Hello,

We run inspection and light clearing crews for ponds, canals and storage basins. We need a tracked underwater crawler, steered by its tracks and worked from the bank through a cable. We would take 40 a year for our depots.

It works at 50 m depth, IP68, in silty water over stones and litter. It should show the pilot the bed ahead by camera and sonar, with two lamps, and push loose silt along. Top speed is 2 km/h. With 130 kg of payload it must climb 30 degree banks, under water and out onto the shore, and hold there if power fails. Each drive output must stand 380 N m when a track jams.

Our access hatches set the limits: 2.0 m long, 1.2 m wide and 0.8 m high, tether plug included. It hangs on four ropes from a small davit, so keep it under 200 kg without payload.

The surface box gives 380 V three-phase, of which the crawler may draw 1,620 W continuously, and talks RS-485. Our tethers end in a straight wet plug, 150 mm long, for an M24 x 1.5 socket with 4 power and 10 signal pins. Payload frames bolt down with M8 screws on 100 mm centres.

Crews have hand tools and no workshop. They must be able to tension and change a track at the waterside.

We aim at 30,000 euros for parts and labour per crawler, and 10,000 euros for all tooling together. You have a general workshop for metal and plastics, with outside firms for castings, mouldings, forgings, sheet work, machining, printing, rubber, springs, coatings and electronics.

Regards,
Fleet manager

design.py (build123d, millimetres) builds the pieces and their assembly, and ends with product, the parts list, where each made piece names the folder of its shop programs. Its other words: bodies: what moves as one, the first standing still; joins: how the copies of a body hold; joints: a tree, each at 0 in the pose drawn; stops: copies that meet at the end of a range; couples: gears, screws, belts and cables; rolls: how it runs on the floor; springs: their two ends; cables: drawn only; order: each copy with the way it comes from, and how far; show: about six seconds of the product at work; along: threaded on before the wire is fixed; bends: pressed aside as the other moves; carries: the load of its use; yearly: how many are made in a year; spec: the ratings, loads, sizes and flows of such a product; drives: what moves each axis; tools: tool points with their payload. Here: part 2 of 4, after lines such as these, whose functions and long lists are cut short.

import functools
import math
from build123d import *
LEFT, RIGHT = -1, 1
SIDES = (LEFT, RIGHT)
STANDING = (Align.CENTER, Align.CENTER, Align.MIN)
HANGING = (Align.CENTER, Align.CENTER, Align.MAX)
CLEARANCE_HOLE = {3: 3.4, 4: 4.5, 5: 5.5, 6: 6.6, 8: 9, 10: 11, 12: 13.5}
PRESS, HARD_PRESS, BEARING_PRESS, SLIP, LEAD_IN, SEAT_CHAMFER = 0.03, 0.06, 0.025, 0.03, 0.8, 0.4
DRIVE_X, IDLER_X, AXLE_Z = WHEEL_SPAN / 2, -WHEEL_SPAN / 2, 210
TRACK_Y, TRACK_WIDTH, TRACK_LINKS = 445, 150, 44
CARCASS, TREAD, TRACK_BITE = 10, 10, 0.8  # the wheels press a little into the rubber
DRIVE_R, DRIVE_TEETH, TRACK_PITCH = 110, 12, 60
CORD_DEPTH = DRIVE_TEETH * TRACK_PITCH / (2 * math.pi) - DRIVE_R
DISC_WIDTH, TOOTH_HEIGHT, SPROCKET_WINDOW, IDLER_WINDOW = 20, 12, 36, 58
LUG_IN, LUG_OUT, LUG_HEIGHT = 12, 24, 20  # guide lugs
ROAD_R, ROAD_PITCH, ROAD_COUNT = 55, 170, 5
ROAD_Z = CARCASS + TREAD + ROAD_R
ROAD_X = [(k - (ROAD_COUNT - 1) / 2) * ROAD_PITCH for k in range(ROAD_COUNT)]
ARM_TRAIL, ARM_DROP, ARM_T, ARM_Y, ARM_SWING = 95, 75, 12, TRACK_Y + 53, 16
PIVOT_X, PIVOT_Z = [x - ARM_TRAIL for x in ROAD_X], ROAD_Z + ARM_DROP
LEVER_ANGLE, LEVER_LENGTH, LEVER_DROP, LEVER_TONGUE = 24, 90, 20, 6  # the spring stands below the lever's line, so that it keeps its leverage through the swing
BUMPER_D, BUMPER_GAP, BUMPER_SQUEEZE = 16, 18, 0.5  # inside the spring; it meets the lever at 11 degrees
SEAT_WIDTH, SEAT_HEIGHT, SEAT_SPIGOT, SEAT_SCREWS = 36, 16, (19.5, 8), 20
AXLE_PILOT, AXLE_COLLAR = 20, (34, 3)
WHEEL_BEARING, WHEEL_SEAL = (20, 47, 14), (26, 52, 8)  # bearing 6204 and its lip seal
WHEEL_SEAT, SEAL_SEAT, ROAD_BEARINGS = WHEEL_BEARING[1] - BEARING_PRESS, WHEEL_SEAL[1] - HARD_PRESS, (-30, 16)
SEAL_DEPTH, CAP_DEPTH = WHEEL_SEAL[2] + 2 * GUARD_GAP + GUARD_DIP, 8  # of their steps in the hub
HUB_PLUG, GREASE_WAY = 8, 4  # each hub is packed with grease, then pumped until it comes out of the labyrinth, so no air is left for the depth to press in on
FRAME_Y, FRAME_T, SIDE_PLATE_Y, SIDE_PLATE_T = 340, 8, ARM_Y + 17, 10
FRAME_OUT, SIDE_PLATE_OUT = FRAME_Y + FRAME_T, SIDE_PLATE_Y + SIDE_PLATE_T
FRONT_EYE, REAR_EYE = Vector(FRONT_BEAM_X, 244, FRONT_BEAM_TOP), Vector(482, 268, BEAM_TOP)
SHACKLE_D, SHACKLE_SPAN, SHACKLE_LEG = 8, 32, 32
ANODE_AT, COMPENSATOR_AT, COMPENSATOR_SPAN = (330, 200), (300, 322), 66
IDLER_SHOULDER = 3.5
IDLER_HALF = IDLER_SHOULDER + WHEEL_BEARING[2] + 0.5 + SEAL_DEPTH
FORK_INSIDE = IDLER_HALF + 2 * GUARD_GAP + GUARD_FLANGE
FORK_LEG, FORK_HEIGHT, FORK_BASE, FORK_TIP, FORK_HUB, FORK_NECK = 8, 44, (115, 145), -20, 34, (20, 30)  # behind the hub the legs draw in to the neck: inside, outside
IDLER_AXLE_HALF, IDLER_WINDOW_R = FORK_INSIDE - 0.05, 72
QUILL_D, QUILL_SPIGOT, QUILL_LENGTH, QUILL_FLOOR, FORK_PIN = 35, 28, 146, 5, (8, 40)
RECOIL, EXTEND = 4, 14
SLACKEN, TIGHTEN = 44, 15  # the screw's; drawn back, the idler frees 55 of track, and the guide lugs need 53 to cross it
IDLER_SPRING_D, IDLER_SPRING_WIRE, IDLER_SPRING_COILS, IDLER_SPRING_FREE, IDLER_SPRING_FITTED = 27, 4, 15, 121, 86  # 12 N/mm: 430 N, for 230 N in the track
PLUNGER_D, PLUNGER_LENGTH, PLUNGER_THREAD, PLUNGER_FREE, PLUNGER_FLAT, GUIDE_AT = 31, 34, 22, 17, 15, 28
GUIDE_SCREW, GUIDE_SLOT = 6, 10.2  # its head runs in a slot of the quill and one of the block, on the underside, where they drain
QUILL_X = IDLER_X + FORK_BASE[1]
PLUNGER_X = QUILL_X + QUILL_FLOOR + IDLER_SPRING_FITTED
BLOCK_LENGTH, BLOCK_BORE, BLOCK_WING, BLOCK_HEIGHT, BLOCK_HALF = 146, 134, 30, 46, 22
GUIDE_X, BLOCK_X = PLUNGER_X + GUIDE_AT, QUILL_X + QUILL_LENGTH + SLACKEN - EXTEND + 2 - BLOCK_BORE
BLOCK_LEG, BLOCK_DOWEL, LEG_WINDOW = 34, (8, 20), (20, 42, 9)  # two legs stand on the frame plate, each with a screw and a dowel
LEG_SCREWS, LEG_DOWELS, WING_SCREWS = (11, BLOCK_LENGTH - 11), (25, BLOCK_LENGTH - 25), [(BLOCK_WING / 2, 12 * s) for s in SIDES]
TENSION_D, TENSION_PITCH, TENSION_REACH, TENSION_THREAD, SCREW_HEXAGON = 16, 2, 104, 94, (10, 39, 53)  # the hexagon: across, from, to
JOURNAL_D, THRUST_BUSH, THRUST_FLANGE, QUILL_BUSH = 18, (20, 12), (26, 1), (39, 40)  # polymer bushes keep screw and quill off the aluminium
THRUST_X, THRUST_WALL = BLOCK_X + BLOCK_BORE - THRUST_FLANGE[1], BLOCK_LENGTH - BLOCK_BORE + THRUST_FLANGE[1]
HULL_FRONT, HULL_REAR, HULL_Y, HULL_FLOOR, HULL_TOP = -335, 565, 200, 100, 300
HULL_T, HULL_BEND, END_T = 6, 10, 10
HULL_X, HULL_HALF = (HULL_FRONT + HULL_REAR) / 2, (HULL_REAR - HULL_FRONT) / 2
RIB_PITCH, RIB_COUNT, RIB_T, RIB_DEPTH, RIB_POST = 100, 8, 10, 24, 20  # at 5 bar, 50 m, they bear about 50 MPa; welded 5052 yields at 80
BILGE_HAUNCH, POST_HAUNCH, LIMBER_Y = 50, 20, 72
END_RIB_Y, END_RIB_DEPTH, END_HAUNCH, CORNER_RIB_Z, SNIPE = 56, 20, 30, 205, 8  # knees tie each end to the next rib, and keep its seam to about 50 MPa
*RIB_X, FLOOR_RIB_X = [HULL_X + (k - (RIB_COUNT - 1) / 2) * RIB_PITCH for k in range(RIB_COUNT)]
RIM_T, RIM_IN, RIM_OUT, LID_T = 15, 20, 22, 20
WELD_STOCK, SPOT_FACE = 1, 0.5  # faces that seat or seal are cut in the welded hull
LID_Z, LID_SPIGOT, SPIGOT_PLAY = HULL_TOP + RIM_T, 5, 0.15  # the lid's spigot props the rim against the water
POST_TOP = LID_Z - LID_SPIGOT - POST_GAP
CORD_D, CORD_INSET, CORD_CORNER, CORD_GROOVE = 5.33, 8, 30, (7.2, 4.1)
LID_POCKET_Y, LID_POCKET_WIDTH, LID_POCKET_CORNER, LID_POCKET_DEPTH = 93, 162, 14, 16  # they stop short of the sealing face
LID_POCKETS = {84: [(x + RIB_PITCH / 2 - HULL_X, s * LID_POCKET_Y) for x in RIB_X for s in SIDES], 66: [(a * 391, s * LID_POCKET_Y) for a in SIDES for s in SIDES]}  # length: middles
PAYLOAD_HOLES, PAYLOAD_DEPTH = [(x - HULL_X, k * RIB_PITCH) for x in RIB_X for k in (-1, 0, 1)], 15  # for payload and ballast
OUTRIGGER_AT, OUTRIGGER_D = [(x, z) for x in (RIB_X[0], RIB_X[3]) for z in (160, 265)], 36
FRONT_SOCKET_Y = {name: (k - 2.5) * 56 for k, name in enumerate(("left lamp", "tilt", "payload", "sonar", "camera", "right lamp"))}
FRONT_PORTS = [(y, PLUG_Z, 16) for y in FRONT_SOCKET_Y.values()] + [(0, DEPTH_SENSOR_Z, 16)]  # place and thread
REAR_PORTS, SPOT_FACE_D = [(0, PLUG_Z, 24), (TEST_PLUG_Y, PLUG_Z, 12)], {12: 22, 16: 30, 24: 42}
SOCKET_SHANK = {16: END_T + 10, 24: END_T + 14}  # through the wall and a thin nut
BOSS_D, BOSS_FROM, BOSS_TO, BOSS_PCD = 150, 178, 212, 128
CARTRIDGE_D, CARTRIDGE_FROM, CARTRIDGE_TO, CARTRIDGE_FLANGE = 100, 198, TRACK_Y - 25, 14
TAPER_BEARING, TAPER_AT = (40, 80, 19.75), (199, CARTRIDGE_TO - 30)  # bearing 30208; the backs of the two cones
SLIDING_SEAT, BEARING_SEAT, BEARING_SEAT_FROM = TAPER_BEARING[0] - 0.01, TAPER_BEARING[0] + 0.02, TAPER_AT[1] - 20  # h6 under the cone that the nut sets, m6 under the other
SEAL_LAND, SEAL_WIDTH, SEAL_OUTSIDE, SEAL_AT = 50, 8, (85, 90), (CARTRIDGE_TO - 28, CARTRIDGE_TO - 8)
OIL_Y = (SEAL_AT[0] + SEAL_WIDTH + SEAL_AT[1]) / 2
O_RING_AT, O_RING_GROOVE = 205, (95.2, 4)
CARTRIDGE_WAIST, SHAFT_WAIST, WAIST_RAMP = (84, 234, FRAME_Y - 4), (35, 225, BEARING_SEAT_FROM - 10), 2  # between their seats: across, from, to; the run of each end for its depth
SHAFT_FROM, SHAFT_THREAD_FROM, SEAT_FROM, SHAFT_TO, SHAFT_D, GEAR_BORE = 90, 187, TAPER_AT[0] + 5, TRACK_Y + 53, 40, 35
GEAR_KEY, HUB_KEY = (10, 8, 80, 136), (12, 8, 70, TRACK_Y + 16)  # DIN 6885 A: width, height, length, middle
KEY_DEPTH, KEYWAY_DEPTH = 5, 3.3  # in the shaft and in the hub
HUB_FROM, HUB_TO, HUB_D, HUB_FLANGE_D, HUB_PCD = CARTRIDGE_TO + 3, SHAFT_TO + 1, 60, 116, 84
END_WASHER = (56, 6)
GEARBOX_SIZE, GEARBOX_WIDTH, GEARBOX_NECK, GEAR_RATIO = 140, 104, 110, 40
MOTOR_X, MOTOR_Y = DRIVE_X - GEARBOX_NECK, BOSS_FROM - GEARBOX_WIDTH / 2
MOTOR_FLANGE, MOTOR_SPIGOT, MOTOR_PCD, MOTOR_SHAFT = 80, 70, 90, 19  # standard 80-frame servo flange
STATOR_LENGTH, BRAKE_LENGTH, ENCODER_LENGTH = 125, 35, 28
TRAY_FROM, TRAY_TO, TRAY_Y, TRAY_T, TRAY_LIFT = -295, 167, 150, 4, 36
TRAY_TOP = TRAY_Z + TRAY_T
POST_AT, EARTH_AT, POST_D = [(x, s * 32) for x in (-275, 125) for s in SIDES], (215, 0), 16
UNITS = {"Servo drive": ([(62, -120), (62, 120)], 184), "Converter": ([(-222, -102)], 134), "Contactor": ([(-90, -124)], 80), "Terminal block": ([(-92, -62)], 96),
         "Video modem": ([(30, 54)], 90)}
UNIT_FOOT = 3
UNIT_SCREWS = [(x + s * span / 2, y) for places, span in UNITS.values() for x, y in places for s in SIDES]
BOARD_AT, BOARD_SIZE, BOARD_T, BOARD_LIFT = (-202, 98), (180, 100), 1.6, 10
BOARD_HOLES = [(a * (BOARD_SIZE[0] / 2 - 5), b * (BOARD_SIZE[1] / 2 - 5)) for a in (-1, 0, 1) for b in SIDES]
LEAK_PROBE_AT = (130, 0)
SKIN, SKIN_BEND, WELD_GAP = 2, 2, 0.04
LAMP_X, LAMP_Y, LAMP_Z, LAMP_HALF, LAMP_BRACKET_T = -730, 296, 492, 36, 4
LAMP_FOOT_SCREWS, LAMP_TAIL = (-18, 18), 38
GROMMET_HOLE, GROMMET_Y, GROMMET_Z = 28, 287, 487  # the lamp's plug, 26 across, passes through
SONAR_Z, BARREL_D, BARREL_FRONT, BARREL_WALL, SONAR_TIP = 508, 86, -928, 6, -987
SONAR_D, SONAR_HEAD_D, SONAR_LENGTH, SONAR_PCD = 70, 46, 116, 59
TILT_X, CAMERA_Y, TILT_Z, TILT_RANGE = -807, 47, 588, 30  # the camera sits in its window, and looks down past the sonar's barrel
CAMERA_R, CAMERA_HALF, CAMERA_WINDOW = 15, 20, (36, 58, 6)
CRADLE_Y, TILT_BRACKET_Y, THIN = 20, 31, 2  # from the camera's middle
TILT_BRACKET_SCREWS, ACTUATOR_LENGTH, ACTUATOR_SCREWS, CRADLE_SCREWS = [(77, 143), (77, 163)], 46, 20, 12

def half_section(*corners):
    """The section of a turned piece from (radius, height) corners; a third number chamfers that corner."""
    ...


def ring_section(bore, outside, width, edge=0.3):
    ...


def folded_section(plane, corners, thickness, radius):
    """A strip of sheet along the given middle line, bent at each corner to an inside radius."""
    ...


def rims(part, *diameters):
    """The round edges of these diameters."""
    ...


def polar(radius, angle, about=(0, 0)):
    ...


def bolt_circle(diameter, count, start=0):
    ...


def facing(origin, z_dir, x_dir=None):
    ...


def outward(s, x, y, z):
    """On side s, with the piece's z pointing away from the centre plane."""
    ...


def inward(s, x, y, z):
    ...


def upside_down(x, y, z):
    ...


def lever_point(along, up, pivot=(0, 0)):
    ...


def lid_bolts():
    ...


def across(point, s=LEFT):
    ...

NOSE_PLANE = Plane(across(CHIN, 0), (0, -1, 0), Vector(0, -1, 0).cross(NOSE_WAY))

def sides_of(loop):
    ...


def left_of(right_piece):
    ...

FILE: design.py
SEAT_HALF = SIDE_PLATE_Y - ARM_Y


def make_spring_seat():
    """The spring bears on z = 0; the side plate lies at +y."""
    with BuildPart() as seat:
        Box(SEAT_WIDTH, 2 * SEAT_HALF, SEAT_HEIGHT, align=HANGING)
        fillet(seat.edges().filter_by(Axis.Z), 3)
        Cylinder(SEAT_SPIGOT[0] / 2, SEAT_SPIGOT[1], align=STANDING)
        with Locations((0, 0, SEAT_SPIGOT[1])):
            Hole((BUMPER_D - BUMPER_SQUEEZE) / 2, SEAT_SPIGOT[1])
        chamfer(seat.edges().group_by(Axis.Z)[-1], SEAT_CHAMFER)
        with Locations(*(outward(RIGHT, s * SEAT_SCREWS / 2, SEAT_HALF, -SEAT_HEIGHT / 2) for s in SIDES)):
            Hole(6 / 2, 16)
    return seat.part


# ---------------------------------------------------------------- idler and tensioner

IDLER_PORT, IDLER_PORT_DEPTH = IDLER_WINDOW_R - IDLER_WINDOW / 2, 12


def make_idler():
    """Its grease plug sits in one window, and a key reaches it through the rim."""
    bore, mouth, step = WHEEL_SEAT / 2, SEAL_SEAT / 2, IDLER_HALF - SEAL_DEPTH
    upper = [(21, IDLER_SHOULDER), (bore, IDLER_SHOULDER), (bore, step, 0.4), (mouth, step), (mouth, IDLER_HALF, 0.8), (33, IDLER_HALF, 1), (33, DISC_WIDTH / 2 + 4), (37, DISC_WIDTH / 2), (DRIVE_R, DISC_WIDTH / 2, 2)]
    with BuildPart() as idler:
        revolve(half_section(*upper, *((r, -z, *c) for r, z, *c in upper[::-1])), Axis.Z)
        with PolarLocations(IDLER_WINDOW_R, 6):
            Hole(IDLER_WINDOW / 2)
        with Locations(Plane.YZ.offset(DRIVE_R)):
            for diameter, floor in ((CLEARANCE_HOLE[HUB_PLUG], IDLER_WINDOW_R), (HUB_PLUG, IDLER_PORT - IDLER_PORT_DEPTH), (GREASE_WAY, 0)):
                Hole(diameter / 2, DRIVE_R - floor)
    return idler.part


def make_idler_axle():
    r, end = (WHEEL_BEARING[0] - SLIP) / 2, IDLER_AXLE_HALF
    with BuildPart() as axle:
        revolve(half_section((0, 6), (5, 6), (5, end), (r, end, 0.8), (r, -end, 0.8), (5, -end), (5, -6), (0, -6)), Axis.Z)
    return axle.part


SLEEVE_FROM = IDLER_SHOULDER + WHEEL_BEARING[2] + 0.1
SLEEVE_LAND = FORK_INSIDE - AXLE_COLLAR[1] - SLEEVE_FROM


def make_seal_sleeve():
    """The seal's land is ground and hard chromed."""
    bore, land, collar, end = WHEEL_BEARING[0] / 2, WHEEL_SEAL[0] / 2, AXLE_COLLAR[0] / 2, IDLER_AXLE_HALF - SLEEVE_FROM
    with BuildPart() as sleeve:
        revolve(half_section((bore, 0, 0.5), (land, 0, 0.8), (land, SLEEVE_LAND), (collar, SLEEVE_LAND, 0.5), (collar, end, 0.5), (bore, end, 0.5)), Axis.Z)
    return sleeve.part


def make_idler_fork():
    """About the idler's axle."""
    outside, (throat, back), (gap, neck) = FORK_INSIDE + FORK_LEG, FORK_BASE, FORK_NECK
    leg = [(back, neck), (FORK_HUB + 30, neck), (FORK_HUB + 6, outside), (FORK_TIP, outside), (FORK_TIP, FORK_INSIDE), (FORK_HUB, FORK_INSIDE), (FORK_HUB + 22, gap), (throat, gap)]
    with BuildPart() as fork:
        with BuildSketch() as plan:
            Polygon(*leg, *((x, -y) for x, y in leg[::-1]), align=None)
            fillet([v for v in plan.vertices() if FORK_TIP < v.X < back], 10)
            fillet(plan.vertices().group_by(Axis.X)[0], 2)
        extrude(amount=FORK_HEIGHT / 2, both=True)
        with Locations(Plane.XZ):
            Hole(CLEARANCE_HOLE[10] / 2)
        with Locations(Plane.YZ.offset(back)):
            CounterSinkHole(QUILL_SPIGOT / 2, QUILL_SPIGOT / 2 + LEAD_IN, back - throat + 1, 90)
        with Locations(((throat + back) / 2, 0)):
            Hole(FORK_PIN[0] / 2)
    return fork.part


# The guide screw's slots: middle and length. The quill's shoulder, not the screw, ends the recoil
QUILL_SLOT = (GUIDE_X - QUILL_X + (EXTEND - RECOIL - 1) / 2, EXTEND + RECOIL + 1 + GUIDE_SLOT)
BLOCK_SLOT = (GUIDE_X - BLOCK_X + (SLACKEN - TIGHTEN) / 2, SLACKEN + TIGHTEN + GUIDE_SLOT)
QUILL_SHOULDER, QUILL_POCKET = PLUNGER_X - QUILL_X - RECOIL, IDLER_SPRING_D + 1


def make_quill():
    """From its shoulder on the fork, z to the rear, y up. The spring lies in its pocket, and the plunger in the wider bore behind."""
    spigot, r, root, bore, pocket = FORK_BASE[0] - FORK_BASE[1] + 1, QUILL_D / 2 - 0.055, (QUILL_SPIGOT + HARD_PRESS) / 2, PLUNGER_D / 2, QUILL_POCKET / 2
    with BuildPart() as quill:
        revolve(half_section((0, spigot), (root, spigot, 1), (root, 0), (r, 0, 0.5), (r, QUILL_LENGTH, 0.8), (bore, QUILL_LENGTH, 0.5), (bore, QUILL_SHOULDER), (pocket, QUILL_SHOULDER),
                             (pocket, QUILL_FLOOR), (0, QUILL_FLOOR)), Axis.Z)
        with BuildSketch(Plane.ZX):
            with Locations((QUILL_SLOT[0], 0)):
                SlotOverall(QUILL_SLOT[1], GUIDE_SLOT)
        extrude(amount=-QUILL_D, mode=Mode.SUBTRACT)
        with Locations(Plane((0, 0, (FORK_BASE[0] - FORK_BASE[1]) / 2), z_dir=(0, 1, 0))):
            Hole(FORK_PIN[0] / 2)
    return quill.part


def make_idler_spring():
    with BuildPart() as spring:
        add(make_ring(IDLER_SPRING_D - 2 * IDLER_SPRING_WIRE, IDLER_SPRING_D, IDLER_SPRING_FITTED))
    return spring.part


def make_plunger(flat=True):
    """From the spring's seat, z to the rear, y up. It is the tension screw's nut; a flat on its underside seats the guide screw, and lets the water by."""
    r, crest, free = PLUNGER_D / 2 - 0.05, TENSION_D / 2, PLUNGER_FREE / 2
    with BuildPart() as plunger:
        revolve(half_section((crest, 0), (r, 0, 0.3), (r, PLUNGER_LENGTH, 0.8), (free, PLUNGER_LENGTH, 0.5), (free, PLUNGER_THREAD), (crest, PLUNGER_THREAD)), Axis.Z)
        if flat:
            split(bisect_by=Plane.ZX.offset(-PLUNGER_FLAT))
            with Locations(Plane.XZ.offset(PLUNGER_FLAT) * Pos(0, GUIDE_AT)):
                Hole(GUIDE_SCREW / 2, PLUNGER_FLAT)
    return plunger.part


def make_tension_screw(hexagon=True):
    """From the face of its thrust collar, z to the rear."""
    r, crest, root, relief, (flats, start, end) = JOURNAL_D / 2 - 0.035, TENSION_D / 2, 6.5, TENSION_THREAD - TENSION_REACH, SCREW_HEXAGON
    with BuildPart() as screw:
        revolve(half_section((0, -TENSION_REACH), (crest, -TENSION_REACH, 1.4), (crest, relief), (root, relief), (root, -6), (14, -6, 0.5), (14, 0, 0.5), (r, 0),
                             (r, THRUST_WALL - 3.5, 0.4), (root, THRUST_WALL - 3.5), (root, THRUST_WALL), (crest, THRUST_WALL), (crest, start - 3), (root, start - 1.5), (root, end, 1.4), (0, end)), Axis.Z)
        if hexagon:
            with BuildSketch(Plane.XY.offset(start)):
                Circle(crest)
                RegularPolygon(flats / 2, 6, major_radius=False, mode=Mode.SUBTRACT)
            extrude(amount=end - start, mode=Mode.SUBTRACT)
    return screw.part


LEG_WINDOWS = [(x, -BLOCK_HALF - 3 - LEG_WINDOW[1] / 2) for x in (BLOCK_LEG / 2, BLOCK_LENGTH - BLOCK_LEG / 2)]


def make_tension_block():
    """The right one, from the mouth of its bore; +y is outboard. The bore is packed with waterproof grease."""
    inner, outer, rear_leg = FRAME_OUT - TRACK_Y, SIDE_PLATE_Y - TRACK_Y, BLOCK_LENGTH - BLOCK_LEG
    with BuildPart() as block:
        with BuildSketch() as plan:
            Polygon((0, inner), (BLOCK_LEG, inner), (BLOCK_LEG, -BLOCK_HALF), (rear_leg, -BLOCK_HALF), (rear_leg, inner), (BLOCK_LENGTH, inner),
                    (BLOCK_LENGTH, BLOCK_HALF), (BLOCK_WING, BLOCK_HALF), (BLOCK_WING, outer), (0, outer), align=None)
            fillet([v for v in plan.vertices() if abs(v.Y) == BLOCK_HALF and v.X < BLOCK_LENGTH], 12)
            fillet(plan.vertices().sort_by_distance((BLOCK_LENGTH, BLOCK_HALF, 0))[0], 5)
            with Locations(*LEG_WINDOWS):
                RectangleRounded(*LEG_WINDOW, mode=Mode.SUBTRACT)
        extrude(amount=BLOCK_HEIGHT / 2, both=True)
        with Locations(facing((0, 0, 0), (-1, 0, 0))):
            CounterBoreHole(THRUST_BUSH[0] / 2, QUILL_D / 2, BLOCK_BORE)
            Hole(QUILL_BUSH[0] / 2, QUILL_BUSH[1])
        chamfer(min(rims(block, QUILL_BUSH[0]), key=lambda rim: rim.arc_center.X), LEAD_IN)
        with Locations(*(outward(LEFT, x, -inner, 0) for x in LEG_SCREWS), *(outward(RIGHT, x, outer, z) for x, z in WING_SCREWS)):
            Hole(10 / 2, 24)
        with Locations(*(outward(LEFT, x, -inner, 0) for x in LEG_DOWELS)):
            Hole(BLOCK_DOWEL[0] / 2, 17)
        with BuildSketch():
            with Locations((BLOCK_SLOT[0], 0)):
                SlotOverall(BLOCK_SLOT[1], GUIDE_SLOT)
        extrude(amount=-BLOCK_HEIGHT, mode=Mode.SUBTRACT)
    return block.part


def make_left_tension_block():
    return left_of(make_tension_block())


# ---------------------------------------------------------------- drive line; in hub, shaft and cartridge z is the distance from the centre plane

def make_sprocket():
    tooth = [(DRIVE_R - 3, -13.5), (DRIVE_R + TOOTH_HEIGHT, -7), (DRIVE_R + TOOTH_HEIGHT, 7), (DRIVE_R - 3, 13.5)]
    with BuildPart() as sprocket:
        with BuildSketch() as outline:
            Circle(DRIVE_R)
            with PolarLocations(0, DRIVE_TEETH):
                Polygon(*tooth, align=None)
            fillet([v for v in outline.vertices() if math.hypot(v.X, v.Y) < DRIVE_R + 1], 5)
            fillet([v for v in outline.vertices() if math.hypot(v.X, v.Y) > DRIVE_R + TOOTH_HEIGHT], 3)
            with PolarLocations(78, 6, 30):
                Circle(SPROCKET_WINDOW / 2, mode=Mode.SUBTRACT)
        extrude(amount=DISC_WIDTH)
        Hole(HUB_D / 2)
        chamfer(min(rims(sprocket, HUB_D), key=lambda rim: rim.arc_center.Z), LEAD_IN)
        with Locations(*bolt_circle(HUB_PCD, 6)):
            Hole(CLEARANCE_HOLE[8] / 2)
    return sprocket.part


def make_sprocket_hub():
    face, lip, bore, r = TRACK_Y - DISC_WIDTH / 2, CARTRIDGE_D / 2 + 1, SHAFT_D / 2, HUB_D / 2 - 0.04
    with BuildPart() as hub:  # its lip keeps grit off the seals
        revolve(half_section((bore, HUB_FROM, 1), (lip, HUB_FROM), (lip, CARTRIDGE_TO - 4, 0.5), (HUB_FLANGE_D / 2, CARTRIDGE_TO - 4, 1), (HUB_FLANGE_D / 2, face, 1), (r, face), (r, HUB_TO, 1), (bore, HUB_TO, 1)), Axis.Z)
        with Locations((0, 0, HUB_FROM)):
            Box(bore + KEYWAY_DEPTH, HUB_KEY[0], HUB_TO - HUB_FROM, align=(Align.MIN, Align.CENTER, Align.MIN), mode=Mode.SUBTRACT)
        with Locations(*((x, y, face) for x, y in bolt_circle(HUB_PCD, 6))):
            Hole(8 / 2, face - HUB_FROM)
    return hub.part


def make_end_washer():
    with BuildPart() as washer:
        revolve(ring_section(CLEARANCE_HOLE[12], *END_WASHER, 0.8), Axis.Z)
    return washer.part


def waist_corners(r, across, start, end):
    run = WAIST_RAMP * (r - across / 2)
    return [(r, start), (across / 2, start + run), (across / 2, end - run), (r, end)]


def make_output_shaft():
    r, small, land, relief, hub = SHAFT_D / 2, (GEAR_BORE - SLIP) / 2, SEAL_LAND / 2, SEAT_FROM - 3, (SHAFT_D - SLIP) / 2
    with BuildPart() as shaft:
        revolve(half_section((0, SHAFT_FROM), (small, SHAFT_FROM, 1), (small, SHAFT_THREAD_FROM), (r, SHAFT_THREAD_FROM, 1.2), (r, relief), (r - 1.2, relief), (r - 1.2, SEAT_FROM),
                             (SLIDING_SEAT / 2, SEAT_FROM), *waist_corners(SLIDING_SEAT / 2, *SHAFT_WAIST), (SLIDING_SEAT / 2, BEARING_SEAT_FROM), (BEARING_SEAT / 2, BEARING_SEAT_FROM), (BEARING_SEAT / 2, TAPER_AT[1]),
                             (land, TAPER_AT[1], 0.5), (land, HUB_FROM, 1.5), (hub, HUB_FROM), (hub, SHAFT_TO, 1), (6, SHAFT_TO), (6, SHAFT_TO - 30), (0, SHAFT_TO - 30)), Axis.Z)
        for (width, _, length, middle), seat in ((GEAR_KEY, GEAR_BORE), (HUB_KEY, SHAFT_D)):
            with BuildSketch(Plane.YZ.offset(seat / 2 - KEY_DEPTH)):
                with Locations((0, middle)):
                    SlotOverall(length, width - PRESS, rotation=90)
            extrude(amount=KEY_DEPTH, mode=Mode.SUBTRACT)
    return shaft.part


def make_cartridge():
    """Held by its flange in the hull's boss, and borne again by the frame plate. Each seal has a step of its own, and two ports fill the room between them with oil."""
    r, nose, flange, cup, (floor, width) = CARTRIDGE_D / 2 - 0.025, CARTRIDGE_D / 2 - 0.06, BOSS_TO + CARTRIDGE_FLANGE, (TAPER_BEARING[1] - HARD_PRESS) / 2, O_RING_GROOVE
    inner, outer, (first, second) = TAPER_AT[0] + TAPER_BEARING[2], TAPER_AT[1] - TAPER_BEARING[2], (d / 2 for d in SEAL_OUTSIDE)
    groove = [(r, O_RING_AT - width / 2), (floor / 2, O_RING_AT - width / 2), (floor / 2, O_RING_AT + width / 2), (r, O_RING_AT + width / 2)]
    with BuildPart() as cartridge:
        revolve(half_section((cup, CARTRIDGE_FROM, 1), (r, CARTRIDGE_FROM, 1), *groove, (r, BOSS_TO), (BOSS_D / 2 - 1, BOSS_TO, 0.5), (BOSS_D / 2 - 1, flange, 1), (nose, flange),
                             *waist_corners(nose, *CARTRIDGE_WAIST), (nose, CARTRIDGE_TO, 1),
                             (second, CARTRIDGE_TO, 1), (second, SEAL_AT[1]), (first, SEAL_AT[1], 0.8), (first, SEAL_AT[0]), (cup, SEAL_AT[0], 0.8), (cup, outer), (36.5, outer), (36.5, inner), (cup, inner)), Axis.Z)
        with Locations(*((x, y, flange) for x, y in bolt_circle(BOSS_PCD, 6))):
            Hole(CLEARANCE_HOLE[8] / 2, CARTRIDGE_FLANGE)
        with Locations(*(Plane((s * CARTRIDGE_D / 2, 0, OIL_Y), z_dir=(s, 0, 0)) for s in SIDES)):
            Hole(8 / 2, 10)
    return cartridge.part


# ---------------------------------------------------------------- hull

def make_hull_tub():
    y, z = HULL_Y - HULL_T / 2, HULL_FLOOR + HULL_T / 2
    with BuildPart() as tub:
        extrude(folded_section(Plane.YZ.offset(HULL_X), [(-y, HULL_TOP), (-y, z), (y, z), (y, HULL_TOP)], HULL_T, HULL_BEND), HULL_HALF - END_T, both=True)
        with Locations(Plane.XZ * Pos(DRIVE_X, AXLE_Z)):
            Hole(BOSS_D / 2 + 0.2)
    return tub.part


def hull_end(ports):
    """The water is on its upper face, where each port has a spot face for its seal."""
    with BuildPart() as end:
        with BuildSketch() as outline:
            with Locations((0, HULL_FLOOR)):
                Rectangle(2 * HULL_Y, HULL_TOP - HULL_FLOOR, align=(Align.CENTER, Align.MIN))
            fillet(outline.vertices().group_by(Axis.Y)[0], HULL_BEND + HULL_T)
        extrude(amount=END_T)
        for y, z, diameter in ports:
            with Locations((y, z, END_T)):
                CounterBoreHole(diameter / 2, SPOT_FACE_D[diameter] / 2, SPOT_FACE)
    return end.part


def make_hull_front():
    return hull_end(FRONT_PORTS)


def make_hull_rear():
    return hull_end(REAR_PORTS)


RIB_WALL, RIB_TOP = HULL_Y - HULL_T - 0.2, HULL_FLOOR + HULL_T + RIB_DEPTH


def rib_with(*ends, stock):
    """It is welded to the tub all round the bilge. Its middle post stops just short of the lid, and props it once the water bears on it."""
    floor = HULL_FLOOR + HULL_T
    half = [(RIB_WALL, floor), *ends, (RIB_POST / 2, RIB_TOP), (RIB_POST / 2, POST_TOP + stock)]
    with BuildPart() as rib:
        with BuildSketch() as outline:
            Polygon(*half, *((-y, z) for y, z in half[::-1]), align=None)
            fillet(outline.vertices().group_by(Axis.Y)[0], HULL_BEND + 0.5)
            for y, radius in ((RIB_POST / 2, POST_HAUNCH), (HULL_Y - HULL_T - RIB_DEPTH, BILGE_HAUNCH)):
                if corners := [v for v in outline.vertices() if math.dist((abs(v.X), v.Y), (y, RIB_TOP)) < 0.01]:
                    fillet(corners, radius)
            with Locations(*((s * LIMBER_Y, floor) for s in SIDES)):  # a leak runs through to the probe
                Circle(5, mode=Mode.SUBTRACT)
        extrude(amount=RIB_T)
    return rib.part


def make_hull_rib(stock=0):
    leg = HULL_Y - HULL_T - RIB_DEPTH
    return rib_with((RIB_WALL, HULL_TOP), (leg, HULL_TOP), (leg, RIB_TOP), stock=stock)


def make_floor_rib(stock=0):
    """Under the gearboxes. Its ends rise to the bosses, which stiffen the walls there."""
    top = AXLE_Z - BOSS_D / 2
    return rib_with((RIB_WALL, top), (BOSS_FROM, top), (BOSS_FROM - 30, RIB_TOP), stock=stock)


def knee(height):
    """From the inside corner at the hull's end: x to the next rib, y along the end plate. Its snipe lets the watertight seam run through."""
    reach = RIB_X[0] - RIB_T / 2 - HULL_FRONT - END_T - WELD_GAP
    with BuildPart() as rib:
        with BuildSketch() as outline:
            Polygon((SNIPE, 0), (reach, 0), (reach, RIB_DEPTH), (END_RIB_DEPTH, RIB_DEPTH), (END_RIB_DEPTH, height), (0, height), (0, SNIPE), align=None)
            fillet(outline.vertices().sort_by_distance((END_RIB_DEPTH, RIB_DEPTH, 0))[0], END_HAUNCH)
        extrude(amount=RIB_T / 2, both=True)
    return rib.part


def make_end_rib():
    return knee(HULL_TOP - HULL_FLOOR - HULL_T)


def make_corner_rib():
    """From the side wall to the end rib. At the rear the bosses do its work."""
    return knee(HULL_Y - HULL_T - END_RIB_Y - RIB_T / 2 - WELD_GAP)


def cord_line(offset=0):
    """The line of the lid's seal, moved outward by offset."""
    with BuildSketch() as line:
        RectangleRounded(2 * (HULL_HALF - CORD_INSET + offset), 2 * (HULL_Y - CORD_INSET + offset), CORD_CORNER + offset)
    return line.sketch


def register(offset=0):
    """The rim's seat for the lid's spigot, moved outward by offset."""
    with BuildSketch() as seat:
        RectangleRounded(2 * (HULL_HALF - RIM_IN + offset), 2 * (HULL_Y - RIM_IN + offset), 18 + offset)
    return seat.sketch


def make_hull_rim():
    width, depth = CORD_GROOVE
    with BuildPart() as rim:
        with BuildSketch():
            RectangleRounded(2 * (HULL_HALF + RIM_OUT), 2 * (HULL_Y + RIM_OUT), 12)
            add(register(-WELD_STOCK), mode=Mode.SUBTRACT)
        extrude(amount=-RIM_T)
        extrude(register(), -LID_SPIGOT - 1, mode=Mode.SUBTRACT)
        chamfer(min(rim.faces().sort_by(Axis.Z)[-1].inner_wires(), key=lambda wire: wire.length).edges(), 0.5)
        extrude(cord_line(width / 2) - cord_line(-width / 2), -depth, mode=Mode.SUBTRACT)
        with Locations(*lid_bolts()):
            Hole(8 / 2)
    return rim.part


def make_lid():
    with BuildPart() as lid:
        with BuildSketch():
            RectangleRounded(2 * (HULL_HALF + RIM_OUT), 2 * (HULL_Y + RIM_OUT), 12)
        extrude(amount=LID_SPIGOT - LID_T)
        extrude(register(-SPIGOT_PLAY), -LID_T)
        chamfer(lid.edges().group_by(Axis.Z)[0], LEAD_IN)
        with BuildSketch():
            for length, middles in LID_POCKETS.items():
                with Locations(*middles):
                    RectangleRounded(length, LID_POCKET_WIDTH, LID_POCKET_CORNER)
        extrude(amount=-LID_POCKET_DEPTH, mode=Mode.SUBTRACT)
        with Locations(*lid_bolts()):
            Hole(CLEARANCE_HOLE[8] / 2)
        with Locations(*PAYLOAD_HOLES):
            Hole(8 / 2, PAYLOAD_DEPTH)
    return lid.part


def make_drive_boss(stock=0):
    end = BOSS_TO + stock
    with BuildPart() as boss:
        revolve(half_section((CARTRIDGE_D / 2, BOSS_FROM, 1), (BOSS_D / 2, BOSS_FROM, 1), (BOSS_D / 2, end, 1 + stock), (CARTRIDGE_D / 2, end, 1.5 + stock)), Axis.Z)
        with Locations(*((x, y, end) for x, y in bolt_circle(BOSS_PCD, 6)), *(upside_down(x, y, BOSS_FROM) for x, y in bolt_circle(BOSS_PCD, 4, 45))):
            Hole(8 / 2, 22)
    return boss.part

def make_outrigger(stock=0):
    end = FRAME_Y + stock
    with BuildPart() as outrigger:
        revolve(half_section((0, HULL_Y), (OUTRIGGER_D / 2, HULL_Y, 2), (OUTRIGGER_D / 2, end, 1 + stock), (6, end), (6, FRAME_Y - 30), (0, FRAME_Y - 30)), Axis.Z)
    return outrigger.part


def make_tray_post():
    with BuildPart() as post:
        revolve(half_section((0, 0), (POST_D / 2, 0, 1), (POST_D / 2, TRAY_LIFT, 0.5), (2.5, TRAY_LIFT), (2.5, TRAY_LIFT - 11), (0, TRAY_LIFT - 11)), Axis.Z)
    return post.part


STANDOFF_AT = [(BOARD_AT[0] + x, BOARD_AT[1] + y) for x, y in BOARD_HOLES]


def make_tray():
    with BuildPart() as tray:
        with BuildSketch():
            with Locations(((TRAY_FROM + TRAY_TO) / 2, 0)):
                RectangleRounded(TRAY_TO - TRAY_FROM, 2 * TRAY_Y, 8)
            with Locations(*((x, 0) for x in RIB_X if x < TRAY_TO)):
                RectangleRounded(RIB_T + 12, RIB_POST + 12, 4, mode=Mode.SUBTRACT)
        extrude(amount=TRAY_T)
        for places, diameter in ((POST_AT, CLEARANCE_HOLE[5]), (UNIT_SCREWS, 4), (STANDOFF_AT, 3), ([LEAK_PROBE_AT], 8)):
            with Locations(*places):
                Hole(diameter / 2)
    return tray.part


def make_controller_board():
    with BuildPart() as board:
        with BuildSketch():
            Rectangle(*BOARD_SIZE)
            with Locations(*BOARD_HOLES):
                Circle(3.2 / 2, mode=Mode.SUBTRACT)
        extrude(amount=BOARD_T)
    return board.part


# ---------------------------------------------------------------- bought: the track

def track_bends():
    """Round the track from the top of the sprocket: each wheel's centre and radius, and the angles at which the track meets and leaves it."""
    wheels = [((IDLER_X, AXLE_Z), DRIVE_R), ((ROAD_X[0], ROAD_Z), ROAD_R), ((ROAD_X[-1], ROAD_Z), ROAD_R), ((DRIVE_X, AXLE_Z), DRIVE_R)]
    leaves = [math.degrees(math.atan2(b[1] - a[1], b[0] - a[0]) - math.acos((ra - rb) / math.dist(a, b))) for (a, ra), (b, rb) in sides_of(wheels)]
    return [(centre, r, meets, meets + (leaving - meets) % 360) for (centre, r), meets, leaving in zip(wheels, leaves[-1:] + leaves[:-1], leaves)]


def track_outline(offset):
    arcs = [[polar(r + offset, a, centre) for a in (meets, (meets + leaves) / 2, leaves)] for centre, r, meets, leaves in track_bends()]
    with BuildSketch() as outline:
        with BuildLine():
            for arc, following in sides_of(arcs):
                ThreePointArc(*arc)
                Line(arc[-1], following[0])
        make_face()
    return outline.sketch


def track_station(link):
    """The place on the track's inner face so many links from the top of the sprocket: x along, y across, z outward."""
    runs = []
    for (a, ra, _, left), (b, rb, meets, leaves) in sides_of(track_bends()[-1:] + track_bends()[:-1]):
        runs += [(math.dist(polar(ra, left, a), polar(rb, meets, b)), a, b, ra, rb, left, left), (math.radians(leaves - meets) * (rb + CORD_DEPTH), b, b, rb, rb, meets, leaves)]
    left = sum(run[0] for run in runs) * link / TRACK_LINKS
    for length, *ends in runs:
        if left <= length:
            a, b, ra, rb, first, last = ends
            f = left / length
            angle = first + (last - first) * f
            point = polar(ra + (rb - ra) * f, angle, (a[0] + (b[0] - a[0]) * f, a[1] + (b[1] - a[1]) * f))
            return Plane(point, polar(1, angle + 90), polar(1, angle))
        left -= length


def make_track():
    half, root = TRACK_WIDTH / 2, CARCASS - 4
    with BuildPart() as link:
        with BuildSketch(Plane.XY.offset(root)):  # a staggered bar, and a slanted block at each edge
            Polygon((-11, -half), (3, -half), (3, -12), (11, 4), (11, half), (-3, half), (-3, 12), (-11, -4), align=None)
            with Locations((26, -half + 22), (-26, half - 22)):
                Rectangle(9, 32, rotation=35)
        extrude(amount=TREAD + 6)
        with BuildSketch(Plane.XZ.offset(-LUG_OUT), Plane.XZ.offset(LUG_IN)):
            Polygon((-14, 4), (-6, -LUG_HEIGHT), (6, -LUG_HEIGHT), (14, 4), align=None)
        extrude(amount=LUG_OUT - LUG_IN)
    with BuildPart() as track:
        extrude(track_outline(CARCASS) - track_outline(-TRACK_BITE), half, both=True)
        with Locations(*(track_station(k + 0.5) for k in range(TRACK_LINKS))):
            add(link.part)
        with Locations(*(track_station(k) for k in range(TRACK_LINKS))):  # the teeth enter these openings, and silt falls through them
            Box(32, DISC_WIDTH + 2, 2 * CARCASS + 2, mode=Mode.SUBTRACT)
        extrude(track_outline(CARCASS + TREAD), half + 1, both=True, mode=Mode.INTERSECT)
    return track.part


# ---------------------------------------------------------------- bought: drive units

def make_motor_stator():
    """From its flange; the shaft points to +z."""
    with BuildPart() as stator:
        Box(MOTOR_FLANGE, MOTOR_FLANGE, 10, align=HANGING)
        chamfer(stator.edges().filter_by(Axis.Z), 3)
        Cylinder(39, STATOR_LENGTH, align=HANGING)
        Cylinder(MOTOR_SPIGOT / 2, 3, align=STANDING)
        with Locations((0, 44, -100)):  # keyed power socket and oil port
            Box(28, 20, 36)
        with Locations((0, 0, -18)):
            Cylinder(22.5, STATOR_LENGTH - 30, align=HANGING, mode=Mode.SUBTRACT)
        Hole(MOTOR_SHAFT / 2 + 0.03)
        with Locations(*bolt_circle(MOTOR_PCD, 4, 45)):
            Hole(CLEARANCE_HOLE[6] / 2, 10)
    return stator.part


def make_motor_rotor():
    r, tail, core = MOTOR_SHAFT / 2, -STATOR_LENGTH - BRAKE_LENGTH - ENCODER_LENGTH + 8, -STATOR_LENGTH + 12.1
    with BuildPart() as rotor:
        revolve(half_section((0, 32), (r, 32, 1), (r, -18.1), (22, -18.1), (22, core), (r, core), (r, -STATOR_LENGTH + 1), (6, -STATOR_LENGTH + 1), (6, tail), (0, tail)), Axis.Z)
        with Locations((0, r, 19)):  # 6 x 6 key
            Box(6, 5, 22)
    return rotor.part


def make_motor_brake():
    with BuildPart() as brake:
        Cylinder(38, BRAKE_LENGTH, align=HANGING)
        with Locations((0, 41, -BRAKE_LENGTH / 2)):
            Box(14, 12, 16)
        Hole(6.2)
    return brake.part


def make_motor_encoder():
    with BuildPart() as encoder:
        Cylinder(30, ENCODER_LENGTH, align=HANGING)
        chamfer(encoder.edges().group_by(Axis.Z)[0], 3)
        with Locations((0, 34, -ENCODER_LENGTH / 2)):
            Box(18, 14, 18)
        Hole(6.2, ENCODER_LENGTH - 6)
    return encoder.part


def gear_wheel_section(play):
    half, bore = GEARBOX_WIDTH / 2 + 4, GEAR_BORE / 2 * (not play)
    return half_section((bore, 4 - half), (26 + play, 4 - half), (26 + play, 16 - play), (34 + play, 16 - play), (54 + play, 22 - play), (54 + play, 36 + play), (26 + play, 36 + play), (26 + play, half), (bore, half))


def pinion_section(play):
    """From the motor's flange toward the output."""
    start = 4 - 4 * bool(play)
    return half_section((0, start), (19 + play, start), (19 + play, 38 + play), (12 + play, 38 + play), (12 + play, 56 - play), (21 + play, 56 - play), (15 + play, 76 + play), (0, 76 + play))


PINION_PLACE = facing((-GEARBOX_NECK, 0, 0), (1, 0, 0))


def make_gearbox_case():
    """About its output, which points to +z; the motor lies at -x."""
    with BuildPart(mode=Mode.PRIVATE) as pinion_room:
        revolve(pinion_section(0.05), Axis.Z)
        Cylinder(MOTOR_SPIGOT / 2 + 0.02, 3.95, align=STANDING)
        with Locations(*bolt_circle(MOTOR_PCD, 4, 45)):
            Cylinder(3, 14, align=STANDING)
    with BuildPart() as case:
        Box(GEARBOX_SIZE, GEARBOX_SIZE, GEARBOX_WIDTH)
        fillet(case.edges().filter_by(Axis.Z), 30)
        with Locations((0, 0, GEARBOX_WIDTH / 2)):
            Cylinder(CARTRIDGE_D / 2 - 0.03, 4, align=STANDING)
        with Locations(PINION_PLACE):
            Box(MOTOR_FLANGE, MOTOR_FLANGE, 16, align=STANDING)
            Cylinder(36, GEARBOX_NECK - GEARBOX_SIZE / 2 + 5, align=STANDING)
            add(pinion_room.part, mode=Mode.SUBTRACT)
        revolve(gear_wheel_section(0.05), Axis.Z, mode=Mode.SUBTRACT)
        with Locations(*bolt_circle(BOSS_PCD, 4, 45)):
            Hole(CLEARANCE_HOLE[8] / 2)
    return case.part


def make_gearbox_output():
    with BuildPart() as output:
        revolve(gear_wheel_section(0), Axis.Z)
        Box(GEAR_BORE / 2 + KEYWAY_DEPTH, GEAR_KEY[0], 2 * GEARBOX_WIDTH, align=(Align.MIN, Align.CENTER, Align.CENTER), mode=Mode.SUBTRACT)
    return output.part


def make_gearbox_input():
    with BuildPart() as pinion:
        revolve(pinion_section(0), Axis.Z)
        Cylinder(MOTOR_SHAFT / 2, 34, align=STANDING, mode=Mode.SUBTRACT)
        Box(6, MOTOR_SHAFT / 2 + 2.8, 34, align=(Align.CENTER, Align.MIN, Align.MIN), mode=Mode.SUBTRACT)
    return pinion.part


def make_bearing_cone():
    with BuildPart() as cone:  # with its rollers
        revolve(half_section((SHAFT_D / 2, 0, 1), (29, 0), (29, 3.75), (35, 3.75), (31.5, 18), (SHAFT_D / 2, 18, 1)), Axis.Z)
    return cone.part


def make_bearing_cup():
    _, outside, width = TAPER_BEARING
    with BuildPart() as cup:
        revolve(half_section((35.05, 3.75), (outside / 2, 3.75, 0.5), (outside / 2, width, 1), (31.12, width)), Axis.Z)
    return cup.part


def make_locknut():
    with BuildPart() as nut:  # KM8, self-locking
        revolve(half_section((SHAFT_D / 2, 0), (25, 0), (29, 2), (29, 9, 0.5), (SHAFT_D / 2, 9)), Axis.Z)
        with PolarLocations(29, 4):
            Box(5, 6, 20, mode=Mode.SUBTRACT)
    return nut.part


def make_lip_seal(bore, outside, width):
    """Its lip points to +z."""
    r, big = bore / 2, outside / 2
    with BuildPart() as seal:
        revolve(half_section((r + 1, 0), (big, 0, 0.5), (big, width), (big - 2, width), (big - 2, 2), (r + 3, 2), (r + 3, width - 1), (r, width - 1), (r, width - 2.5)), Axis.Z)
    return seal.part


def make_end_cap():
    """Rubber on a steel cup, from the rim that bears on the step."""
    r = WHEEL_SEAL[1] / 2 + 0.15
    with BuildPart() as cap:
        revolve(half_section((0, 6.5), (r, 6.5), (r, 0, 0.5), (r - 2, 0), (r - 2, 5), (0, 5)), Axis.Z)
    return cap.part


def make_taper_plug():
    """DIN 906 M8 x 1."""
    with BuildPart() as plug:
        Cylinder(4, 8, align=HANGING)
        with BuildSketch():
            RegularPolygon(2, 6, major_radius=False)
        extrude(amount=-4, mode=Mode.SUBTRACT)
    return plug.part


def make_lid_seal():
    with BuildPart() as cord:
        path = cord_line((CORD_D - CORD_GROOVE[0]) / 2).wire()  # against the groove's inner wall, where the water presses it
        with BuildSketch(Plane(path @ 0, z_dir=path % 0)):
            Circle(CORD_D / 2)
        sweep(path=path)
    return cord.part


def make_o_ring(bore, cord):
    with BuildPart() as ring:
        Torus((bore + cord) / 2, cord / 2)
    return ring.part


def make_key(width, height, length):
    """Its underside at x = 0."""
    with BuildPart() as key:
        with BuildSketch(Plane.YZ):
            SlotOverall(length, width, rotation=90)
        extrude(amount=height)
    return key.part


# ---------------------------------------------------------------- bought: electrical units

def make_unit(span, size, sockets, round_body=False):
    """A cased unit on a foot with two screw holes, and the keyed sockets (x, y, length, width) on its top.."""
    with BuildPart() as unit:
        if round_body:
            Cylinder(size[0] / 2, size[2], align=STANDING)
        else:
            Box(*size, align=STANDING)
        chamfer(unit.edges().group_by(Axis.Z)[-1], 2)
        Box(span + 10, min(size[1], 30), UNIT_FOOT, align=STANDING)
        for x, y, length, width in sockets:
            with Locations((x, y, size[2])):
                Box(length, width, SOCKET_HEIGHT, align=STANDING)
        with GridLocations(span, 1, 2, 1):
            Hole(CLEARANCE_HOLE[4] / 2)
    return unit.part


SOCKET_HEIGHT = 8
UNIT_SHAPES = {"Servo drive": ((170, 55, 105), [(-62, 0, 28, 14), (-25, 0, 16, 16), (20, 0, 18, 14), (58, 0, 28, 14)]), "Converter": ((120, 90, 42), [(42, 0, 14, 36), (-42, 0, 14, 36)]),
               "Contactor": ((66, 45, 80), [(-22, 0, 12, 38), (22, 0, 12, 38), (0, 0, 10, 14)]), "Terminal block": ((82, 50, 55), [(x, 0, 12, 44) for x in (-32, -16, 0, 16, 32)]),
               "Video modem": ((76, 55, 25), [(-24, 0, 12, 30), (24, 0, 12, 30)])}
COMPENSATOR_SIZE = (50, 50, 60)


def make_compensator():
    """The water reaches its bladder through the holes in its cap."""
    with BuildPart() as compensator:
        add(make_unit(COMPENSATOR_SPAN, COMPENSATOR_SIZE, [(0, 0, 10, 10)], round_body=True))
        with Locations(*((x, y, COMPENSATOR_SIZE[2]) for x, y in bolt_circle(32, 6))):
            Hole(2.5, 5)
    return compensator.part


def make_thrust_bush():
    """From under its flange."""
    r, length, (flange, thick), bore = (THRUST_BUSH[0] + HARD_PRESS) / 2, THRUST_BUSH[1], THRUST_FLANGE, JOURNAL_D / 2
    with BuildPart() as bush:
        revolve(half_section((bore, -thick), (flange / 2, -thick), (flange / 2, 0), (r, 0), (r, length - thick, 0.4), (bore, length - thick)), Axis.Z)
    return bush.part


def make_quill_bush():
    outside, length = QUILL_BUSH
    with BuildPart() as bush:
        revolve(ring_section(QUILL_D, outside + HARD_PRESS, length, 0.5), Axis.Z)
    return bush.part


def make_wet_socket(thread):
    """A bulkhead connector with its face seal; the wall's outer face is z = 0."""
    with BuildPart() as socket:
        with BuildSketch():
            RegularPolygon(thread * 0.7, 6, major_radius=False)
        extrude(amount=8)
        Cylinder(thread / 2, SOCKET_SHANK[thread], align=HANGING)
        Cylinder(thread / 2, 20, align=STANDING)
    return socket.part


def make_wet_plug(thread, length):
    """With the locking sleeve that screws on the socket."""
    r = thread / 2
    with BuildPart() as plug:
        revolve(half_section((r, 9), (r + 5, 9, 1), (r + 5, length * 0.45, 1), (r + 2, length * 0.45), (r + 2, length * 0.65), (r / 2 + 1, length), (0, length), (0, 20), (r, 20)), Axis.Z)
    return plug.part


def make_screwed_fitting(thread, depth, flats, head, stem=(0, 0)):
    """A plug, sensor or standoff: its thread below z = 0, a hexagon above, and a stem of (diameter, length) that goes up, or down if negative."""
    with BuildPart() as fitting:
        with BuildSketch():
            RegularPolygon(flats / 2, 6, major_radius=False)
        extrude(amount=head)
        Cylinder(thread / 2, depth, align=HANGING)
        if stem[1]:
            Cylinder(stem[0] / 2, abs(stem[1]), align=STANDING if stem[1] > 0 else HANGING)
    return fitting.part


def make_lamp():
    """About its trunnions; it shines to +z."""
    fins = [corner for z in range(-24, -9, 7) for corner in ((33, z), (33, z + 3), (28, z + 3), (28, z + 7))]
    with BuildPart() as lamp:
        revolve(half_section((0, -LAMP_TAIL), (7, -LAMP_TAIL), (7, -32), (18, -32), (28, -24), *fins, (33, -3), (33, 18), (39, 22), (39, 42, 3), (31, 42), (31, 35), (0, 35)), Axis.Z)
        with Locations(Plane.YZ):
            Cylinder(9, 2 * LAMP_HALF)
        with Locations(*(facing((s * LAMP_HALF, 0, 0), (s, 0, 0)) for s in SIDES)):
            Hole(6 / 2, 10)
    return lamp.part


def make_lamp_glass():
    with BuildPart() as glass:
        with Locations((0, 0, 35)):
            Cylinder(31, 5, align=STANDING)
    return glass.part


def make_sonar():
    """From the shoulder behind its head, which points to +z."""
    head = BARREL_FRONT + BARREL_WALL - SONAR_TIP
    with BuildPart() as sonar:
        revolve(half_section((0, -SONAR_LENGTH - 10), (7, -SONAR_LENGTH - 10), (7, -SONAR_LENGTH), (SONAR_D / 2, -SONAR_LENGTH, 2), (SONAR_D / 2, 0, 1), (SONAR_HEAD_D / 2, 0), (SONAR_HEAD_D / 2, head), (0, head)), Axis.Z)
        fillet(sonar.edges().group_by(Axis.Z)[-1].filter_by(GeomType.CIRCLE), 16)
        with Locations(*bolt_circle(SONAR_PCD, 4, 45)):
            Hole(4 / 2, 9)
    return sonar.part


def make_camera():
    """About the tilt axis; it looks to -x."""
    half = CAMERA_HALF
    with BuildPart() as camera:
        revolve(half_section((0, -half - 6), (5, -half - 6), (5, -half), (CAMERA_R, -half, 1), (CAMERA_R, half, 1.5), (11, half), (11, half - 1), (0, half - 1)).rotate(Axis.Y, -90), Axis.X)
        Box(22, 12, CAMERA_R + 2, align=HANGING)
        with Locations(*(upside_down(s * CRADLE_SCREWS / 2, 0, -CAMERA_R - 2) for s in SIDES)):
            Hole(3 / 2, 6)
    return camera.part


def make_tilt_actuator():
    """From its mounting face; the output points to +z."""
    with BuildPart() as case:
        Cylinder(18, ACTUATOR_LENGTH, align=HANGING)
        chamfer(case.edges().group_by(Axis.Z)[0], 2)
        Hole(5.05, 12)
        with GridLocations(ACTUATOR_SCREWS, ACTUATOR_SCREWS, 2, 2):
            Hole(3 / 2, 6)
    return case.part


TILT_OUTPUT_LENGTH, ACTUATOR_Y = TILT_BRACKET_Y - CRADLE_Y, CAMERA_Y - TILT_BRACKET_Y - THIN


def make_tilt_output():
    with BuildPart() as output:
        revolve(half_section((0, -11.9), (5, -11.9), (5, 0.1), (9.5, 0.1), (9.5, TILT_OUTPUT_LENGTH, 0.5), (0, TILT_OUTPUT_LENGTH)), Axis.Z)
        with Locations(*((s * CRADLE_SCREWS / 2, 0, TILT_OUTPUT_LENGTH) for s in SIDES)):
            Hole(3 / 2, 6)
    return output.part


def make_grommet():
    r = GROMMET_HOLE / 2
    with BuildPart() as grommet:
        revolve(half_section((5, -SKIN - 2), (r + 3, -SKIN - 2, 1), (r + 3, -SKIN), (r, -SKIN), (r, 0), (r + 3, 0), (r + 3, 2, 1), (5, 2)), Axis.Z)
    return grommet.part


def make_anode():
    with BuildPart() as anode:
        revolve(half_section((4.5, 0), (30, 0), (30, 18, 6), (8, 18), (8, 8), (4.5, 8)), Axis.Z)
    return anode.part


# ---------------------------------------------------------------- bought: standard parts

def make_cap_screw(d, length):
    """ISO 4762."""
    head, key = {3: (5.5, 2.5), 4: (7, 3), 5: (8.5, 4), 6: (10, 5), 8: (13, 6), 10: (16, 8), 12: (18, 10)}[d]
    with BuildPart() as screw:
        revolve(half_section((0, -length), (d / 2, -length, d / 14), (d / 2, 0), (head / 2, 0), (head / 2, d, d / 10), (0, d)), Axis.Z)
        with BuildSketch(Plane.XY.offset(d)):
            RegularPolygon(key / 2, 6, major_radius=False)
        extrude(amount=-0.55 * d, mode=Mode.SUBTRACT)
    return screw.part


def make_button_screw(d, length):
    """ISO 7380."""
    head, key = {3: (5.7, 2), 4: (7.6, 2.5), 5: (9.5, 3), 6: (10.5, 4), 8: (14, 5), 10: (17.5, 6)}[d]
    high = 0.55 * d
    with BuildPart() as screw:
        revolve(half_section((0, -length), (d / 2, -length, d / 14), (d / 2, 0), (head / 2, 0), (head / 2, 0.15 * high), (0.42 * head, 0.55 * high), (0.24 * head, high), (0, high)), Axis.Z)
        with BuildSketch(Plane.XY.offset(high)):
            RegularPolygon(key / 2, 6, major_radius=False)
        extrude(amount=-0.6 * high, mode=Mode.SUBTRACT)
    return screw.part


def make_lock_nut(d):
    """ISO 7040."""
    flats, body, high = {6: (10, 5.2, 7), 12: (18, 10.8, 14.4), 16: (24, 14.8, 19.6)}[d]
    with BuildPart() as nut:
        with BuildSketch():
            RegularPolygon(flats / 2, 6, major_radius=False)
        extrude(amount=body)
        Cylinder(0.45 * flats, high, align=STANDING)
        Hole(d / 2)
    return nut.part


def make_thin_nut(d):
    """ISO 4035."""
    with BuildPart() as nut:
        with BuildSketch():
            RegularPolygon(0.75 * d, 6, major_radius=False)
        extrude(amount=d / 2)
        Hole(d / 2)
    return nut.part


def make_ring(bore, outside, width):
    with BuildPart() as ring:
        Cylinder(outside / 2, width, align=STANDING)
        Hole(bore / 2)
    return ring.part


LUG_T, LOCK_WASHER_T, LUG_LENGTH = 0.8, 0.6, 20


def make_earth_lug():
    """A ring terminal; its crimp barrel points to -y."""
    with BuildPart() as lug:
        Cylinder(5, LUG_T, align=STANDING)
        Box(4, LUG_LENGTH, LUG_T, align=(Align.CENTER, Align.MAX, Align.MIN))
        with Locations(Plane.XZ.offset(LUG_LENGTH) * Pos(0, 2.8)):
            Cylinder(2.8, 10, align=HANGING)
        Hole(5.3 / 2)
    return lug.part


def make_spring_pin(d, length):
    """ISO 8752."""
    with BuildPart() as pin:
        revolve(half_section((d / 2 - 1.5, 0), (d / 2, 0, 0.8), (d / 2, length, 0.8), (d / 2 - 1.5, length)), Axis.Z)
        Box(0.8, d, length, align=(Align.CENTER, Align.MIN, Align.MIN), mode=Mode.SUBTRACT)
    return pin.part


def make_dowel(d, length):
    """ISO 2338."""
    with BuildPart() as pin:
        Cylinder(d / 2, length, align=STANDING)
        chamfer(pin.edges().filter_by(GeomType.CIRCLE), d / 10)
    return pin.part


def make_clinch_nut():
    with BuildPart() as nut:
        revolve(half_section((2.5, -0.9), (3.2, -0.9), (3.2, 0), (4.35, 0), (4.35, 2), (2.5, 2)), Axis.Z)
    return nut.part


def make_insert():
    with BuildPart() as insert:
        Cylinder(3, 8, align=HANGING)
        Hole(2.5)
    return insert.part


def make_standoff():
    with BuildPart() as standoff:
        add(make_screwed_fitting(3, TRAY_T, 5.5, BOARD_LIFT))
        with Locations((0, 0, BOARD_LIFT)):
            Hole(3 / 2, 7)
    return standoff.part


EYE_HEIGHT, EYE_R, EYE_WIRE = 28, 21, 12
EYE_SEAT = EYE_HEIGHT + EYE_R - EYE_WIRE / 2  # where a rope or shackle bears


def make_lifting_eye():
    """DIN 580 M12."""
    with BuildPart() as eye:
        revolve(half_section((0, -20.5), (6, -20.5, 1), (6, 0), (15, 0), (15, 3), (9, 10), (0, 10)), Axis.Z)
        with Locations(Plane.XZ * Pos(0, EYE_HEIGHT)):
            Torus(EYE_R, EYE_WIRE / 2)
    return eye.part


def make_shackle():
    """About the middle of its bow."""
    r = SHACKLE_SPAN / 2
    with BuildPart() as shackle:
        with BuildLine(Plane.XZ):
            Line((-r, SHACKLE_LEG), (-r, 0))
            ThreePointArc((-r, 0), (0, -r), (r, 0))
            Line((r, 0), (r, SHACKLE_LEG))
        with BuildSketch(Plane.XY.offset(SHACKLE_LEG)):
            with Locations((-r, 0)):
                Circle(SHACKLE_D / 2)
        sweep()
        with Locations(*(facing((s * r, 0, SHACKLE_LEG), (1, 0, 0)) for s in SIDES)):
            Cylinder(SHACKLE_D + 1, SHACKLE_D + 1)
        with Locations(facing((0, 0, SHACKLE_LEG), (1, 0, 0))):
            Hole(SHACKLE_D / 2)
    return shackle.part


SHACKLE_WIDTH = SHACKLE_SPAN + SHACKLE_D + 1


def make_shackle_pin():
    """From under its collar."""
    with BuildPart() as pin:
        Cylinder(SHACKLE_D / 2, SHACKLE_WIDTH, align=HANGING)
        Cylinder(7, 3, align=STANDING)
        Box(12, 4, 15, align=STANDING)
        fillet(pin.edges().filter_by(Axis.Y).group_by(Axis.Z)[-1], 4)
    return pin.part


# ---------------------------------------------------------------- assembly

SPRING_WAY = Vector(-math.sin(math.radians(LEVER_ANGLE)), 0, math.cos(math.radians(LEVER_ANGLE)))
FRONT_PLUG_LENGTH, TETHER_PLUG_LENGTH, DEPTH_SENSOR_LENGTH, NIPPLE_LENGTH = 70, 150, 28, 16
FRONT_SEAT, REAR_SEAT = HULL_FRONT + SPOT_FACE, HULL_REAR - SPOT_FACE
SHACKLES = [across(REAR_EYE, s) + Vector(0, 0, EYE_SEAT + (SHACKLE_SPAN - SHACKLE_D) / 2) for s in SIDES]
ARMS = [(s, x) for s in SIDES for x in PIVOT_X]
WHEELS = [(s, x) for s in SIDES for x in ROAD_X]
BOTH_FACES = ((-1, inward), (1, outward))


def on_spring(s, pivot_x, height):
    x, z = lever_point(LEVER_LENGTH, height - LEVER_DROP, (pivot_x, PIVOT_Z))
    return Vector(x, s * ARM_Y, z)


def on_drive(s, y=0, at=(0, 0), way=outward):
    return way(s, DRIVE_X + at[0], y, AXLE_Z + at[1])


def on_idler(s, offset=0, way=outward):
    return way(s, IDLER_X, TRACK_Y + offset, AXLE_Z)


def on_motor(s, back=0):
    return facing((MOTOR_X - back, s * MOTOR_Y, AXLE_Z), (1, 0, 0))


def on_tensioner(s, x, way=1):
    return facing((x, s * TRACK_Y, AXLE_Z), (way, 0, 0))


def on_nose(u, v, w, way=1):
    return facing(NOSE_PLANE.from_local_coords((u, v, w)), NOSE_PLANE.z_dir * way, NOSE_PLANE.x_dir)


def on_lamp(s):
    return facing((LAMP_X, s * LAMP_Y, LAMP_Z), (-1, 0, 0))


if __name__ == "__main__":
    def unit(name):
        return make_unit(UNITS[name][1], *UNIT_SHAPES[name])

    def copied(piece, places):
        return [place * piece for place in places]

    on_tray = {name: [Location((x, y, TRAY_TOP)) for x, y in places] for name, (places, _) in UNITS.items()}
    *front_wall, depth_port = (facing((FRONT_SEAT, y, z), (-1, 0, 0)) for y, z, _ in FRONT_PORTS)
    rear_wall, test_port = (facing((REAR_SEAT, y, z), (1, 0, 0)) for y, z, _ in REAR_PORTS)
    spare_port = front_wall[list(FRONT_SOCKET_Y).index("payload")]
    eye_seats = [Location(across(eye, s), turn) for eye, turn in ((FRONT_EYE, 0), (REAR_EYE, 90)) for s in SIDES]
    bearing_seats = [outward(s, x, TRACK_Y + z, ROAD_Z) for s, x in WHEELS for z in ROAD_BEARINGS] + [on_idler(s, z) for s in SIDES for z in (-IDLER_SHOULDER - WHEEL_BEARING[2], IDLER_SHOULDER)]
    taper_seats = [place for s in SIDES for place in (on_drive(s, TAPER_AT[0], way=outward), on_drive(s, TAPER_AT[1], way=inward))]
    actuator = facing((TILT_X, ACTUATOR_Y, TILT_Z), (0, 1, 0), NOSE_PLANE.y_dir)
    flip = Rot(180, 0, 0)

    assembly = Compound(children=[
        Location() * make_hull_tub(),  # Hull tub-1
        facing((HULL_FRONT + END_T, 0, 0), (-1, 0, 0), (0, -1, 0)) * make_hull_front(),  # Hull front-1
        facing((HULL_REAR - END_T, 0, 0), (1, 0, 0)) * make_hull_rear(),  # Hull rear-1
        *copied(make_hull_rib(), [facing((x - RIB_T / 2, 0, 0), (1, 0, 0)) for x in RIB_X]),  # Hull rib
        facing((FLOOR_RIB_X - RIB_T / 2, 0, 0), (1, 0, 0)) * make_floor_rib(),  # Floor rib-1
